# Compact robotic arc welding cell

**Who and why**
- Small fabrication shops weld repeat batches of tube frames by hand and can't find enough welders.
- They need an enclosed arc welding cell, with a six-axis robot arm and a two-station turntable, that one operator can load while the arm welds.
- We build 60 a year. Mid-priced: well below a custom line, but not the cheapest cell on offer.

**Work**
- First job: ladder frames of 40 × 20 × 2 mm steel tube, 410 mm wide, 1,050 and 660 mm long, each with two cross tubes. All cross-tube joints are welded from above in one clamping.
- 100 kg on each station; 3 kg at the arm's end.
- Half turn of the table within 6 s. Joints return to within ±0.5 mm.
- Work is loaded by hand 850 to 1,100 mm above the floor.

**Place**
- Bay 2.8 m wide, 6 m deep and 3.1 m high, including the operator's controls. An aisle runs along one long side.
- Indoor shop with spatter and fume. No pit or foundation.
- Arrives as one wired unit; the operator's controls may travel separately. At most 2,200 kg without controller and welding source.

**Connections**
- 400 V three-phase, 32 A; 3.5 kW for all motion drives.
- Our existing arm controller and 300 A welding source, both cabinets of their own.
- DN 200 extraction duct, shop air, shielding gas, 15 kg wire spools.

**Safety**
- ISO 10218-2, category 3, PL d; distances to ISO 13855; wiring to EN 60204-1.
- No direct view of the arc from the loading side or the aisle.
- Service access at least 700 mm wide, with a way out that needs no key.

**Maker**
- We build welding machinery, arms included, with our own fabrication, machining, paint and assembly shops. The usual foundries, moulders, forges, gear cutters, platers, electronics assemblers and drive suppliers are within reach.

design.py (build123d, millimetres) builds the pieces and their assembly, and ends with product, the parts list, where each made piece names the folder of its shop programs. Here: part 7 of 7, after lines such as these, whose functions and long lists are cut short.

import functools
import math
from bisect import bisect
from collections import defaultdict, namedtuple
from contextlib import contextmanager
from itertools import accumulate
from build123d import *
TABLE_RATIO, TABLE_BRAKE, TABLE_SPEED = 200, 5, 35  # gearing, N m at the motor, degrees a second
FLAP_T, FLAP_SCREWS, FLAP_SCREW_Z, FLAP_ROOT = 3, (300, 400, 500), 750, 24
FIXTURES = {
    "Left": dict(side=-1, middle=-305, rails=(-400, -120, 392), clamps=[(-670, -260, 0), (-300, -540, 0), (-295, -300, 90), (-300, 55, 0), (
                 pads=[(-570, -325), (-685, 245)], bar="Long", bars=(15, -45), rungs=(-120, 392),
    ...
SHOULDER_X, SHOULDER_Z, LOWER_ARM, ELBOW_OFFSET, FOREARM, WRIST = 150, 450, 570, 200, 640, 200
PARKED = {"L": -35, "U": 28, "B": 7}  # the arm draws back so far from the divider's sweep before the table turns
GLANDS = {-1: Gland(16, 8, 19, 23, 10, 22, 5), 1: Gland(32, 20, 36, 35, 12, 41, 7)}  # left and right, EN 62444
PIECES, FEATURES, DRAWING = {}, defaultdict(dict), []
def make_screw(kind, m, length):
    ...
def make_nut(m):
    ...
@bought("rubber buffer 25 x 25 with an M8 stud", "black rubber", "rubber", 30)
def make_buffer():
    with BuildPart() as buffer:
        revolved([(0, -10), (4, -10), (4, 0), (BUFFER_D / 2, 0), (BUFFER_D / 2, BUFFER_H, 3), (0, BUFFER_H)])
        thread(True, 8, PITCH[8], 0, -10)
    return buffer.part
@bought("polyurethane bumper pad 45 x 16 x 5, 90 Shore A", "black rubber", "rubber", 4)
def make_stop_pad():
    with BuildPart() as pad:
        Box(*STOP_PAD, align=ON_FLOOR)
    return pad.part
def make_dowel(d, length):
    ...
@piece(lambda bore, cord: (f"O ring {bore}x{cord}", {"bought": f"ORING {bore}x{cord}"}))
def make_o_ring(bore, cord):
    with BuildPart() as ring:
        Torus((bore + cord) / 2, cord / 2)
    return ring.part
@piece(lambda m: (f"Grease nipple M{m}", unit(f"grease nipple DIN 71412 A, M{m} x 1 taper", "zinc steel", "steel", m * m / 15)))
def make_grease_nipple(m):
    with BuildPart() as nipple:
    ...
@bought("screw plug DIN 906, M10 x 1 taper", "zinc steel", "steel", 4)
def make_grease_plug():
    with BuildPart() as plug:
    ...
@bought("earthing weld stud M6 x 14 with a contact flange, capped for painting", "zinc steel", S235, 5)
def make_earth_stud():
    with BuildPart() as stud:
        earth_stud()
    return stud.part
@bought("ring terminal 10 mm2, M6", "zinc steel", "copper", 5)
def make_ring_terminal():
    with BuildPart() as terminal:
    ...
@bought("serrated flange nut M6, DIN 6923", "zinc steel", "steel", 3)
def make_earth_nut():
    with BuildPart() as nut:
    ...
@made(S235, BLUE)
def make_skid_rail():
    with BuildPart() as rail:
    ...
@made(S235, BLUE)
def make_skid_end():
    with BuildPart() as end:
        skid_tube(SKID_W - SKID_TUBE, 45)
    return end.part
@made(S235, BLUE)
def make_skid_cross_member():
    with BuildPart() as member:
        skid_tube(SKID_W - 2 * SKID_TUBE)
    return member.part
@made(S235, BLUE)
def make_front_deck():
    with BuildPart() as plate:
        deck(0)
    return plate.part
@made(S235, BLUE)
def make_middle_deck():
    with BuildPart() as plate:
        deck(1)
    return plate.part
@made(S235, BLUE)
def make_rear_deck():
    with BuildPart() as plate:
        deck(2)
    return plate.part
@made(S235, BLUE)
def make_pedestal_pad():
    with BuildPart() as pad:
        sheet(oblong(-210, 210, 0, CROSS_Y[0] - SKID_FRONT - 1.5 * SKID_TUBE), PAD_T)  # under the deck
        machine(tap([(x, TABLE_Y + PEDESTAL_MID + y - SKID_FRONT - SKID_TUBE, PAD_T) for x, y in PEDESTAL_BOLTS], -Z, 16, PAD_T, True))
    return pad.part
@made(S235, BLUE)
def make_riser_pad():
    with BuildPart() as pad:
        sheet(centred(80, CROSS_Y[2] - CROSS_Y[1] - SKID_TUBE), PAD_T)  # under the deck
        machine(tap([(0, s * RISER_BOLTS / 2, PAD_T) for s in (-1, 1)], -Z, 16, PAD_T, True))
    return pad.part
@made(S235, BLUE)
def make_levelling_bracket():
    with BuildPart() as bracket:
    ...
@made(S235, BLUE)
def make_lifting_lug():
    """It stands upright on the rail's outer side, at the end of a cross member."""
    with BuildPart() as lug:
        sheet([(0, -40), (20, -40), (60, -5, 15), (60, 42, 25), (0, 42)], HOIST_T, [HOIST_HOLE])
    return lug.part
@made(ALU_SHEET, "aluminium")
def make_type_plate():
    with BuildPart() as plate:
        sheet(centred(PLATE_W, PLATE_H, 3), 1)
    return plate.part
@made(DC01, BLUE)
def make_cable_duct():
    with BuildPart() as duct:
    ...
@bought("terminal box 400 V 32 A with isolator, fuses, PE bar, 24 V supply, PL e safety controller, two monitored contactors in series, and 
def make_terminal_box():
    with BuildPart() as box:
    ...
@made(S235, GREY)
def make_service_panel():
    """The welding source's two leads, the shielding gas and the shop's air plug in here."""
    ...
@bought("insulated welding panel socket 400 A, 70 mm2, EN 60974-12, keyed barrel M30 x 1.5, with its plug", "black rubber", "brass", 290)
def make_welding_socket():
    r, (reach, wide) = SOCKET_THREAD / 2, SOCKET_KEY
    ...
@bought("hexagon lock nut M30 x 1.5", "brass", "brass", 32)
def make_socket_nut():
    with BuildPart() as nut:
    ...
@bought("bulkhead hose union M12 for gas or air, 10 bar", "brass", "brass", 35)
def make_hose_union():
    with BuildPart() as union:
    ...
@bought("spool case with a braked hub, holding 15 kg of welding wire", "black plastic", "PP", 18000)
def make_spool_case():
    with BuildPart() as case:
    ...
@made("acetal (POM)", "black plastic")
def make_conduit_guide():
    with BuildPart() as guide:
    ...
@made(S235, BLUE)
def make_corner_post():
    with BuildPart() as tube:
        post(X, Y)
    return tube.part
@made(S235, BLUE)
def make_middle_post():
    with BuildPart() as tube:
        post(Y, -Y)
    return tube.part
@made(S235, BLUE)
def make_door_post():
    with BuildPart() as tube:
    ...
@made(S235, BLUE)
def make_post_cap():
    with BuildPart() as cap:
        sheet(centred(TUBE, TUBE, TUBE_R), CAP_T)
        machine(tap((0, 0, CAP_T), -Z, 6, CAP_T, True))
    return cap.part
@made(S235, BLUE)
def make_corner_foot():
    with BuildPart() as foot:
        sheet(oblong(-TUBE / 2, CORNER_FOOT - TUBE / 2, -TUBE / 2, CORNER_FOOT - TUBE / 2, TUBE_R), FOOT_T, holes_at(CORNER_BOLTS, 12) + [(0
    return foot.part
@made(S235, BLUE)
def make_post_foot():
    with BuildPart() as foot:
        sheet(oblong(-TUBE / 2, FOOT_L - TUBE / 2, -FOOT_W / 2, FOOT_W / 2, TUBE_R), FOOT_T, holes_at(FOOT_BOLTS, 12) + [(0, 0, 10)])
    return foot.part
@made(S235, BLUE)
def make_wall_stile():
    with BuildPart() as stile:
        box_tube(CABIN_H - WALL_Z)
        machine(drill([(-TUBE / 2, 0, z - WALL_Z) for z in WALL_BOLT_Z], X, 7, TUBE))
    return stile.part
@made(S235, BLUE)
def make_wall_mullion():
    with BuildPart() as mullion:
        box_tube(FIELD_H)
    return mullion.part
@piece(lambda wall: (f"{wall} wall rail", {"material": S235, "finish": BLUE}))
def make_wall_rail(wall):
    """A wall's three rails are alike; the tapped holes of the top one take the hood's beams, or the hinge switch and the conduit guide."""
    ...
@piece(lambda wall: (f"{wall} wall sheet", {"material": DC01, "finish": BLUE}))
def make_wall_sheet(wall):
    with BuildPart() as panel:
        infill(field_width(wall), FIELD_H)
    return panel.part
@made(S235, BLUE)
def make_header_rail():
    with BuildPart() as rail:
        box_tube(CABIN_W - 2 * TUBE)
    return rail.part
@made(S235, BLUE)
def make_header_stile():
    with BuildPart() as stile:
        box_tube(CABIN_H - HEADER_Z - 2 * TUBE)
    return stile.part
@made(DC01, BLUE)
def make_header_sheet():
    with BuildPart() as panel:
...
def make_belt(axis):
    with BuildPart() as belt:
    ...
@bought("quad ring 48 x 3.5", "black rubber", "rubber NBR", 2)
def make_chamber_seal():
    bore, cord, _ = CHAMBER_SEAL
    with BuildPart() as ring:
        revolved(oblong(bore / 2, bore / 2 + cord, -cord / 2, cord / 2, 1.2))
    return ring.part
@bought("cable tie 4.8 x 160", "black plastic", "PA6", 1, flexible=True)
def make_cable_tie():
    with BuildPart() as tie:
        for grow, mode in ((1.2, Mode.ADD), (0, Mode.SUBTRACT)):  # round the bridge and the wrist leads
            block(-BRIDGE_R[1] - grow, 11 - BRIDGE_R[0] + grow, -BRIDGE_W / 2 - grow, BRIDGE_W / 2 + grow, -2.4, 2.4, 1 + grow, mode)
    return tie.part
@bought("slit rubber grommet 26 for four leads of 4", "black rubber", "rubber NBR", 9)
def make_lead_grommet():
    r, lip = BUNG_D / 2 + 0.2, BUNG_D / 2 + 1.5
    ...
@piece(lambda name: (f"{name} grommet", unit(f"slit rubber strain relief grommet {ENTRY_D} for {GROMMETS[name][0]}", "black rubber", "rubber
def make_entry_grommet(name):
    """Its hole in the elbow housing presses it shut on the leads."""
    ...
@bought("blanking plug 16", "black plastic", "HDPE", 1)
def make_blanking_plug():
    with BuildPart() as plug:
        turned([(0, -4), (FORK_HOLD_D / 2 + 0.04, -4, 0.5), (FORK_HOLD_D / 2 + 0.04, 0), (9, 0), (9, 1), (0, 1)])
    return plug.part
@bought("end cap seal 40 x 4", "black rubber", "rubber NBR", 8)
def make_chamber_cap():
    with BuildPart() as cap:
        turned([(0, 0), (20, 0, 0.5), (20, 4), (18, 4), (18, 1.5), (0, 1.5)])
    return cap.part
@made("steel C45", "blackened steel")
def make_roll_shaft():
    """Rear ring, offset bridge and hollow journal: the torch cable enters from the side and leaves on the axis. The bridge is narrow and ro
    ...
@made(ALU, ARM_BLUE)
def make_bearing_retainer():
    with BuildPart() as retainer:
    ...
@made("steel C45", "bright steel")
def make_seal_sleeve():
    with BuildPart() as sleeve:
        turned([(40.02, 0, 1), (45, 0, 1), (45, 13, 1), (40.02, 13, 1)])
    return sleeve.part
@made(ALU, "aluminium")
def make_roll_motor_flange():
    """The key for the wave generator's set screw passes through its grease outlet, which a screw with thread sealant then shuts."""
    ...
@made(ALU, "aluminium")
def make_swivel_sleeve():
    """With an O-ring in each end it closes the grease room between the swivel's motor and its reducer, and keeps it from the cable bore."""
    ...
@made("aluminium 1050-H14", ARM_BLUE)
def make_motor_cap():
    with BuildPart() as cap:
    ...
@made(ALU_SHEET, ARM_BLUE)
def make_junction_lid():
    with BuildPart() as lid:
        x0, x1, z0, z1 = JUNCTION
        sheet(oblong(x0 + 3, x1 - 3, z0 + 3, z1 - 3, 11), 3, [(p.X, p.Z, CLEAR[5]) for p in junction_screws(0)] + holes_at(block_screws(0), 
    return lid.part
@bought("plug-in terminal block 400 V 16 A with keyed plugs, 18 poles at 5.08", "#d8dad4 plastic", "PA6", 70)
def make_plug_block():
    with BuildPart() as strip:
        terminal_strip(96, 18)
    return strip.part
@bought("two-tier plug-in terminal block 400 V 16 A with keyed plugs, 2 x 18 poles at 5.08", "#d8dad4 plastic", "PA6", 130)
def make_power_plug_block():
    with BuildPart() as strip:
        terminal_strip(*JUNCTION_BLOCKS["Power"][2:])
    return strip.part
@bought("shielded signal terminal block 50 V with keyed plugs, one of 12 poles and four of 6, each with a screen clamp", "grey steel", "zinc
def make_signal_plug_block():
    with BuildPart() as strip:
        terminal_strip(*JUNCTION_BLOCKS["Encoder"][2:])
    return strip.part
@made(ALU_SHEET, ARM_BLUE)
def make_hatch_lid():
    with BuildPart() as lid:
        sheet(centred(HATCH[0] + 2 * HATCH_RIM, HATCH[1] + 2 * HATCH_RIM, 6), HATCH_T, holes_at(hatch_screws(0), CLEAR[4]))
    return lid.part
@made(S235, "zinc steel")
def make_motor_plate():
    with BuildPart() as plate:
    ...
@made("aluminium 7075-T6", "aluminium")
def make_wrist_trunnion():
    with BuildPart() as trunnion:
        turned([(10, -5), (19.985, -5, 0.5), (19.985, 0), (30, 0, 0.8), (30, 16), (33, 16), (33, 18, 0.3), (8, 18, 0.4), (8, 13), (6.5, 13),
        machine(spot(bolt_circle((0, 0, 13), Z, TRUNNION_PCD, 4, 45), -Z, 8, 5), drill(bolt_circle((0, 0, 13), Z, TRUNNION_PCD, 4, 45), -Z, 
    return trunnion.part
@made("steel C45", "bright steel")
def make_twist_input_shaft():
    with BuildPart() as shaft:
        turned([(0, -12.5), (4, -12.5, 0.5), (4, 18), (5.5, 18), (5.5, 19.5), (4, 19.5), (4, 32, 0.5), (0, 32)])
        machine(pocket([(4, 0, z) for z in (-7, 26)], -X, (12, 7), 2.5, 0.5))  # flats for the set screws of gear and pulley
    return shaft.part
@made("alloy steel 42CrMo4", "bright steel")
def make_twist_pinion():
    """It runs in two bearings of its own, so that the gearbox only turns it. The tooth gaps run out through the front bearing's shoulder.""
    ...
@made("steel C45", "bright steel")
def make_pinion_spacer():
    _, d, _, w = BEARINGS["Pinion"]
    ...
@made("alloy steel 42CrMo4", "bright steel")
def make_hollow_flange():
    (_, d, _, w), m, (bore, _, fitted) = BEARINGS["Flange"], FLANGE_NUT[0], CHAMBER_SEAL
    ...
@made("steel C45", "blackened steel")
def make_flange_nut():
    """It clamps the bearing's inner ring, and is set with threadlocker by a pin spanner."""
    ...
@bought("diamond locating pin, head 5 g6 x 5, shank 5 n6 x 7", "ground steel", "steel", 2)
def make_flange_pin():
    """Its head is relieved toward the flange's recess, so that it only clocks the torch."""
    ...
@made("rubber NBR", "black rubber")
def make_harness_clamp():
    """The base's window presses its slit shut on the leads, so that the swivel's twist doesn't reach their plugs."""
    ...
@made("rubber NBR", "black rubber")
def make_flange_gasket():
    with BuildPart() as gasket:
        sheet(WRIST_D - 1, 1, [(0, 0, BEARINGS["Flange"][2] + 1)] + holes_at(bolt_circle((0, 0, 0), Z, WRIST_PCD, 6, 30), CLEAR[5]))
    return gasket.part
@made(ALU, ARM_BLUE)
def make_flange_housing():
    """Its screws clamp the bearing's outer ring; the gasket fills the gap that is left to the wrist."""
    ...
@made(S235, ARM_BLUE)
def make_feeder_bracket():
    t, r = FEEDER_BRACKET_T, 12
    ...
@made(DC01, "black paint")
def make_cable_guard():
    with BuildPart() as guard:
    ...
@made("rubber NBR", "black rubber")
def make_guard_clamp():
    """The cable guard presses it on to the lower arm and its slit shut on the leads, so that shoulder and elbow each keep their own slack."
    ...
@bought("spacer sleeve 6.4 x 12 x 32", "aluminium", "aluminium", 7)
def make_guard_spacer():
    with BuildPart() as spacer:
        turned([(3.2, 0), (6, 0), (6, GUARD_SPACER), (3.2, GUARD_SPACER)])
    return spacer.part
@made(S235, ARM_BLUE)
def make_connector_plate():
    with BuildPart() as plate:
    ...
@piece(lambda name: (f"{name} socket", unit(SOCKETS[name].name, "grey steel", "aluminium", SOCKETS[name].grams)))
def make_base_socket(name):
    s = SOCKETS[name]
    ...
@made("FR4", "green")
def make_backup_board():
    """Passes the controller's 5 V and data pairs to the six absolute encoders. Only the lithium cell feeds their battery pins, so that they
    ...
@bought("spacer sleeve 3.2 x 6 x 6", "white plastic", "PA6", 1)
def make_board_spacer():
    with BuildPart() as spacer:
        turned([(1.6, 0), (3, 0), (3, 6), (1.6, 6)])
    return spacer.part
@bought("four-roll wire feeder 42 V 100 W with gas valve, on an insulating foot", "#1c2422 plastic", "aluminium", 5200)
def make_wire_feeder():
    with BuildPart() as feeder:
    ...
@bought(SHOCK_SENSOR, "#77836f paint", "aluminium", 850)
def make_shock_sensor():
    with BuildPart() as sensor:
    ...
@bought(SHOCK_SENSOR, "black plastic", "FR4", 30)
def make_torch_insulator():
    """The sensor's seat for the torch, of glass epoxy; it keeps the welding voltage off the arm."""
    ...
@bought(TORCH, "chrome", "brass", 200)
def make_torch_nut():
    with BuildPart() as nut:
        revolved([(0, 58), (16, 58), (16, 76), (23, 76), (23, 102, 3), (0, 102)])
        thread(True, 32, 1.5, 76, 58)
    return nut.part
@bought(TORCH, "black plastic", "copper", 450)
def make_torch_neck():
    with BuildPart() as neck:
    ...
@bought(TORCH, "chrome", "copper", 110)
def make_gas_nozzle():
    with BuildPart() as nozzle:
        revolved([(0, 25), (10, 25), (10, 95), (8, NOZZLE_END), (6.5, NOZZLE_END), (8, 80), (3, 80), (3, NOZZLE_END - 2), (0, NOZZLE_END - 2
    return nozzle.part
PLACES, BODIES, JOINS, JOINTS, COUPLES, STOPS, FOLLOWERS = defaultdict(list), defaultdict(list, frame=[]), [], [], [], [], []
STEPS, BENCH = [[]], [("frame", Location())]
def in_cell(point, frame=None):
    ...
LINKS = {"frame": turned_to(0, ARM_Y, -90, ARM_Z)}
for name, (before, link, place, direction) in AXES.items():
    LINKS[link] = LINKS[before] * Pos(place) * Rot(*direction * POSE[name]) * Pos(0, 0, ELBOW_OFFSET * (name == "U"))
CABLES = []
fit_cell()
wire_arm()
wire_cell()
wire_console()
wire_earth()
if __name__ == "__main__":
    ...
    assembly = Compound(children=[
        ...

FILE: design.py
        *[at * make_cable_gland(GLANDS[-1]) for at in PLACES["Cable gland M16"]],  # Cable gland M16
        *[at * make_gland_nut(GLANDS[-1]) for at in PLACES["Gland nut M16"]],  # Gland nut M16
        *[at * make_cable_gland(GLANDS[1]) for at in PLACES["Cable gland M32"]],  # Cable gland M32
        *[at * make_gland_nut(GLANDS[1]) for at in PLACES["Gland nut M32"]],  # Gland nut M32
        *[at * make_clamping_lever() for at in PLACES["Clamping lever"]],  # Clamping lever
        *[at * make_console_tray() for at in PLACES["Console tray"]],  # Console tray
        *[at * make_console_end() for at in PLACES["Console end"]],  # Console end
        *[at * make_console_deck() for at in PLACES["Console deck"]],  # Console deck
        *[at * make_console_cheek() for at in PLACES["Console cheek"]],  # Console cheek
        *[at * make_console_roof() for at in PLACES["Console roof"]],  # Console roof
        *[at * make_palm_button() for at in PLACES["Palm button"]],  # Palm button
        *[at * make_console_desk() for at in PLACES["Console desk"]],  # Console desk
        *[at * make_emergency_stop() for at in PLACES["Emergency stop"]],  # Emergency stop
        *[at * make_emergency_stop_head() for at in PLACES["Emergency stop head"]],  # Emergency stop head
        *[at * make_push_button() for at in PLACES["Push button"]],  # Push button
        *[at * make_button_cap("White") for at in PLACES["White button cap"]],  # White button cap
        *[at * make_button_cap("Red") for at in PLACES["Red button cap"]],  # Red button cap
        *[at * make_button_cap("Black") for at in PLACES["Black button cap"]],  # Black button cap
        *[at * make_button_cap("Blue") for at in PLACES["Blue button cap"]],  # Blue button cap
        *[at * make_button_cap("Key") for at in PLACES["Key button cap"]],  # Key button cap
        *[at * make_button_cap("Yellow") for at in PLACES["Yellow button cap"]],  # Yellow button cap
        *[at * make_button_cap("Green") for at in PLACES["Green button cap"]],  # Green button cap
        *[at * make_column_tie() for at in PLACES["Column tie"]],  # Column tie
        *[at * make_screw("Button screw", 4, 10) for at in PLACES["Button screw M4x10"]],  # Button screw M4x10
        *[at * make_screw("Button screw", 5, 12) for at in PLACES["Button screw M5x12"]],  # Button screw M5x12
        *[at * make_screw("Button screw", 5, 8) for at in PLACES["Button screw M5x8"]],  # Button screw M5x8
        *[at * make_screw("Button screw", 6, 16) for at in PLACES["Button screw M6x16"]],  # Button screw M6x16
        *[at * make_screw("Button screw", 6, 45) for at in PLACES["Button screw M6x45"]],  # Button screw M6x45
        *[at * make_screw("Button screw", 6, 50) for at in PLACES["Button screw M6x50"]],  # Button screw M6x50
        *[at * make_screw("Button screw", 6, 8) for at in PLACES["Button screw M6x8"]],  # Button screw M6x8
        *[at * make_screw("Cap screw", 10, 30) for at in PLACES["Cap screw M10x30"]],  # Cap screw M10x30
        *[at * make_screw("Cap screw", 12, 30) for at in PLACES["Cap screw M12x30"]],  # Cap screw M12x30
        *[at * make_screw("Cap screw", 16, 40) for at in PLACES["Cap screw M16x40"]],  # Cap screw M16x40
        *[at * make_screw("Cap screw", 3, 12) for at in PLACES["Cap screw M3x12"]],  # Cap screw M3x12
        *[at * make_screw("Cap screw", 3, 8) for at in PLACES["Cap screw M3x8"]],  # Cap screw M3x8
        *[at * make_screw("Cap screw", 4, 10) for at in PLACES["Cap screw M4x10"]],  # Cap screw M4x10
        *[at * make_screw("Cap screw", 4, 12) for at in PLACES["Cap screw M4x12"]],  # Cap screw M4x12
        *[at * make_screw("Cap screw", 4, 20) for at in PLACES["Cap screw M4x20"]],  # Cap screw M4x20
        *[at * make_screw("Cap screw", 4, 25) for at in PLACES["Cap screw M4x25"]],  # Cap screw M4x25
        *[at * make_screw("Cap screw", 4, 8) for at in PLACES["Cap screw M4x8"]],  # Cap screw M4x8
        *[at * make_screw("Cap screw", 5, 12) for at in PLACES["Cap screw M5x12"]],  # Cap screw M5x12
        *[at * make_screw("Cap screw", 5, 16) for at in PLACES["Cap screw M5x16"]],  # Cap screw M5x16
        *[at * make_screw("Cap screw", 5, 20) for at in PLACES["Cap screw M5x20"]],  # Cap screw M5x20
        *[at * make_screw("Cap screw", 5, 25) for at in PLACES["Cap screw M5x25"]],  # Cap screw M5x25
        *[at * make_screw("Cap screw", 6, 12) for at in PLACES["Cap screw M6x12"]],  # Cap screw M6x12
        *[at * make_screw("Cap screw", 6, 20) for at in PLACES["Cap screw M6x20"]],  # Cap screw M6x20
        *[at * make_screw("Cap screw", 6, 25) for at in PLACES["Cap screw M6x25"]],  # Cap screw M6x25
        *[at * make_screw("Cap screw", 6, 80) for at in PLACES["Cap screw M6x80"]],  # Cap screw M6x80
        *[at * make_screw("Cap screw", 8, 25) for at in PLACES["Cap screw M8x25"]],  # Cap screw M8x25
        *[at * make_screw("Cap screw", 8, 30) for at in PLACES["Cap screw M8x30"]],  # Cap screw M8x30
        *[at * make_screw("Cap screw", 8, 35) for at in PLACES["Cap screw M8x35"]],  # Cap screw M8x35
        *[at * make_screw("Cap screw", 8, 80) for at in PLACES["Cap screw M8x80"]],  # Cap screw M8x80
        *[at * make_dowel(12, 24) for at in PLACES["Dowel 12x24"]],  # Dowel 12x24
        *[at * make_dowel(12, 32) for at in PLACES["Dowel 12x32"]],  # Dowel 12x32
        *[at * make_screw("Hex bolt", 10, 120) for at in PLACES["Hex bolt M10x120"]],  # Hex bolt M10x120
        *[at * make_screw("Hex bolt", 10, 16) for at in PLACES["Hex bolt M10x16"]],  # Hex bolt M10x16
        *[at * make_screw("Hex bolt", 10, 30) for at in PLACES["Hex bolt M10x30"]],  # Hex bolt M10x30
        *[at * make_screw("Hex bolt", 12, 25) for at in PLACES["Hex bolt M12x25"]],  # Hex bolt M12x25
        *[at * make_screw("Hex bolt", 12, 40) for at in PLACES["Hex bolt M12x40"]],  # Hex bolt M12x40
        *[at * make_screw("Hex bolt", 12, 80) for at in PLACES["Hex bolt M12x80"]],  # Hex bolt M12x80
        *[at * make_screw("Hex bolt", 16, 45) for at in PLACES["Hex bolt M16x45"]],  # Hex bolt M16x45
        *[at * make_screw("Hex bolt", 16, 50) for at in PLACES["Hex bolt M16x50"]],  # Hex bolt M16x50
        *[at * make_screw("Hex bolt", 16, 70) for at in PLACES["Hex bolt M16x70"]],  # Hex bolt M16x70
        *[at * make_screw("Hex bolt", 8, 20) for at in PLACES["Hex bolt M8x20"]],  # Hex bolt M8x20
        *[at * make_nut(10) for at in PLACES["Nut M10"]],  # Nut M10
        *[at * make_nut(12) for at in PLACES["Nut M12"]],  # Nut M12
        *[at * make_nut(16) for at in PLACES["Nut M16"]],  # Nut M16
        *[at * make_nut(5) for at in PLACES["Nut M5"]],  # Nut M5
        *[at * make_screw("Set screw", 3, 4) for at in PLACES["Set screw M3x4"]],  # Set screw M3x4
        *[at * make_screw("Set screw", 3, 5) for at in PLACES["Set screw M3x5"]],  # Set screw M3x5
        *[at * make_screw("Set screw", 4, 6) for at in PLACES["Set screw M4x6"]],  # Set screw M4x6
        *[at * make_screw("Set screw", 5, 6) for at in PLACES["Set screw M5x6"]],  # Set screw M5x6
        *[at * make_screw("Set screw", 8, 6) for at in PLACES["Set screw M8x6"]],  # Set screw M8x6
    ])
    product = {
        "name": "Robotic arc welding cell with a six-axis robot arm and a two-station turntable",
        "yearly": 60,
        "pieces": PIECES,
        "bodies": BODIES,
        "joins": JOINS,
        "joints": JOINTS,
        "stops": STOPS,
        "couples": COUPLES,

        "drives": [
            {"joint": "S", "by": ["Swivel motor stator-1", "Swivel motor rotor-1"], "rated": 400, "peak": 1000, "speed": 150, "brake": True},
            {"joint": "L", "by": ["Shoulder motor stator-1", "Shoulder motor rotor-1"], "rated": 600, "peak": 1500, "speed": 150, "brake": True},
            {"joint": "U", "by": ["Elbow motor stator-1", "Elbow motor rotor-1"], "rated": 245, "peak": 610, "speed": 165, "brake": True},
            {"joint": "R", "by": ["Wrist motor stator-1", "Wrist motor rotor-1"], "rated": 20, "peak": 43, "speed": 340, "brake": True},
            {"joint": "B", "by": ["Wrist motor stator-2", "Wrist motor rotor-2"], "rated": 20, "peak": 43, "speed": 340, "brake": True},
            {"joint": "T", "by": ["Wrist motor stator-3", "Wrist motor rotor-3"], "rated": 8, "peak": 14, "speed": 520, "brake": True, "with": "B"},
            {"joint": "table", "by": ["Gearmotor-1", "Gearmotor rotor-1"], "rated": 300, "peak": 480, "speed": TABLE_SPEED, "brake": True},
        ],
        "tools": [{"on": "Hollow flange-1", "at": in_cell((WRIST, 0, 0), LINKS["flange"]), "payload_kg": 3}],
        "limbs": [{"name": "flap", "of": "Outer flap-1", "box": [[0, -300, -1], [800, -FLAP_ROOT, FLAP_T + 1]], "at": [0, -FLAP_ROOT, FLAP_T], "axis": [-1, 0, 0], "range": [0, 70]}],
        "followers": [{"joint": "flap", "between": ["Outer flap-1", "Guard rail-4", "Guard leg-2", "Post cap-4", "Guard sheet-2"], "toward": -1}, *FOLLOWERS],
        # Rails. Controller and welding source stand in cabinets of their own and plug into the terminal box and the service panel.
        #   400 V 3~ 32 A, shop mains: isolator and fuses in the terminal box. Controller and table inverter stay on; the welding source lies behind two contactors in series, with mirror contacts.
        #   PE: the terminal box's bar to the skid, and from there by 10 mm2 to pedestal, riser, arm base, connector plate, front frame, walls, door frame and door. Each motor's lead has a PE core.
        #   200 V 3~, the controller's six servo amplifiers: S 17 A, L 28 A, U 12 A, R, B and T 3 A at peak; motor socket.
        #   24 V 5 A, supply in the terminal box: safety controller, sensors, lamps, torch cleaner's valve; the controller switches the six brakes (3 A in all).
        #   5 V 0.9 A, controller: six encoders, by the encoder socket and the backup board.
        #   3.6 V 2.6 Ah, the board's cell: it alone feeds the encoders' battery pins, so they warn when it runs low; it holds the counts when the controller is off (0.2 mA, 18 months).
        #   42 V 3 A, welding source: feeder and gas valve, by the motor socket and the harness.
        #   300 A of welding current in 70 mm2: service panel, the base's welding socket, feeder, torch; back by station plate, earth socket, slip ring and brush.
        #     The feeder's foot and the shock sensor's torch seat insulate it from the arm.
        # Wire: from the spool case through its conduit to the feeder. Gas: service panel, base, the feeder's valve, torch. Air: service panel to torch cleaner.
        # Loads.
        #   S and L: a motor and brake lead and an encoder lead each, through the swivel's bore.
        #   U, R, B and T: a power harness to the elbow's power plug block (31 of its 36 poles) and an encoder cable to the shielded signal block, then a motor and brake lead and an encoder lead each.
        #   Each encoder's data pair crosses the backup board to the encoder socket.
        #   Feeder and shock sensor (whose two cores lie in the torch cable): the loop from the feeder to the power plug block.
        #   Table: its inverter drives motor and brake and reads the encoder; a power cable, and a control cable with both channels of its safe torque off.
        #   Palm buttons, push buttons and lamps: the white console cable. The console's emergency stop and key switch: the blue one.
        # Safety (ISO 10218-2, category 3, PL d). Every input has two channels to the safety controller, and each of its three outputs has two, read back.
        #   Outputs: the table's safe torque off and brake; the arm controller's safeguard input, which opens its own two servo contactors; the welding source's two contactors.
        #   Both emergency stops, door interlock and hinge switch: all three off. Either safety edge: the table off and braked.
        #   Palm buttons: the table has torque only while both are held, so it stands braked at its stop while a station is loaded. Its speed is safely limited.
        #   Arm parked: the controller's safe zone output is on while arm and torch stand outside the divider's sweep, also with its servos off. Without it the palm buttons give the table no torque.
        #   Position switches: arm and arc are on only while one of them sees its dog, that is, while the divider shuts the front.
        #   Key switch at teach: with the door open, the arm runs at 250 mm/s while the pendant's enabling switch is held; table and arc stay off.
        "cables": CABLES,
        "order": STEPS[0],
        "show": [
            {"move": PARKED, "seconds": 0.7},
            {"move": {"table": -70}, "seconds": 2.4},
            {"move": {"S": -12.6, "L": 1.4, "U": 17.3, "R": 27.8, "B": -52.8, "T": -28.5}, "seconds": 1},
            {"move": {"S": -10.1, "L": 0.5, "U": 18.6, "R": 27.5, "B": -54}, "seconds": 0.7, "steady": True},
            {"move": {"S": 4, "L": -3.5, "U": 19, "R": 24, "B": -60}, "seconds": 0.3},
            {"move": {"S": 18.3, "L": 2.5, "U": 19.7, "R": 20.6, "B": -65.5, "T": -36}, "seconds": 0.3},
            {"move": {"S": 20.4, "L": 3.7, "U": 18.7, "R": 19.7, "B": -66.1}, "seconds": 0.7, "steady": True},
            {"move": {"S": 0, "R": 0, "T": 0, **PARKED}, "seconds": 0.9},
            {"move": {"table": 110}, "seconds": 5.5},
            {"move": {f"clamp {k}": 60 for k in range(1, 6)}, "seconds": 0.6},
        ],
        "carries": [{"on": [f"{station} station plate-1"], "newtons": 1000} for station in FIXTURES],
        "stands": False,
        "mounted": ["Skid rail-1", "Skid rail-2", "Skid end-1", "Skid end-2", "Console foot-1"],
        "spec": {"grams": 1830000, "volts": 400, "watts": 3500},
    }
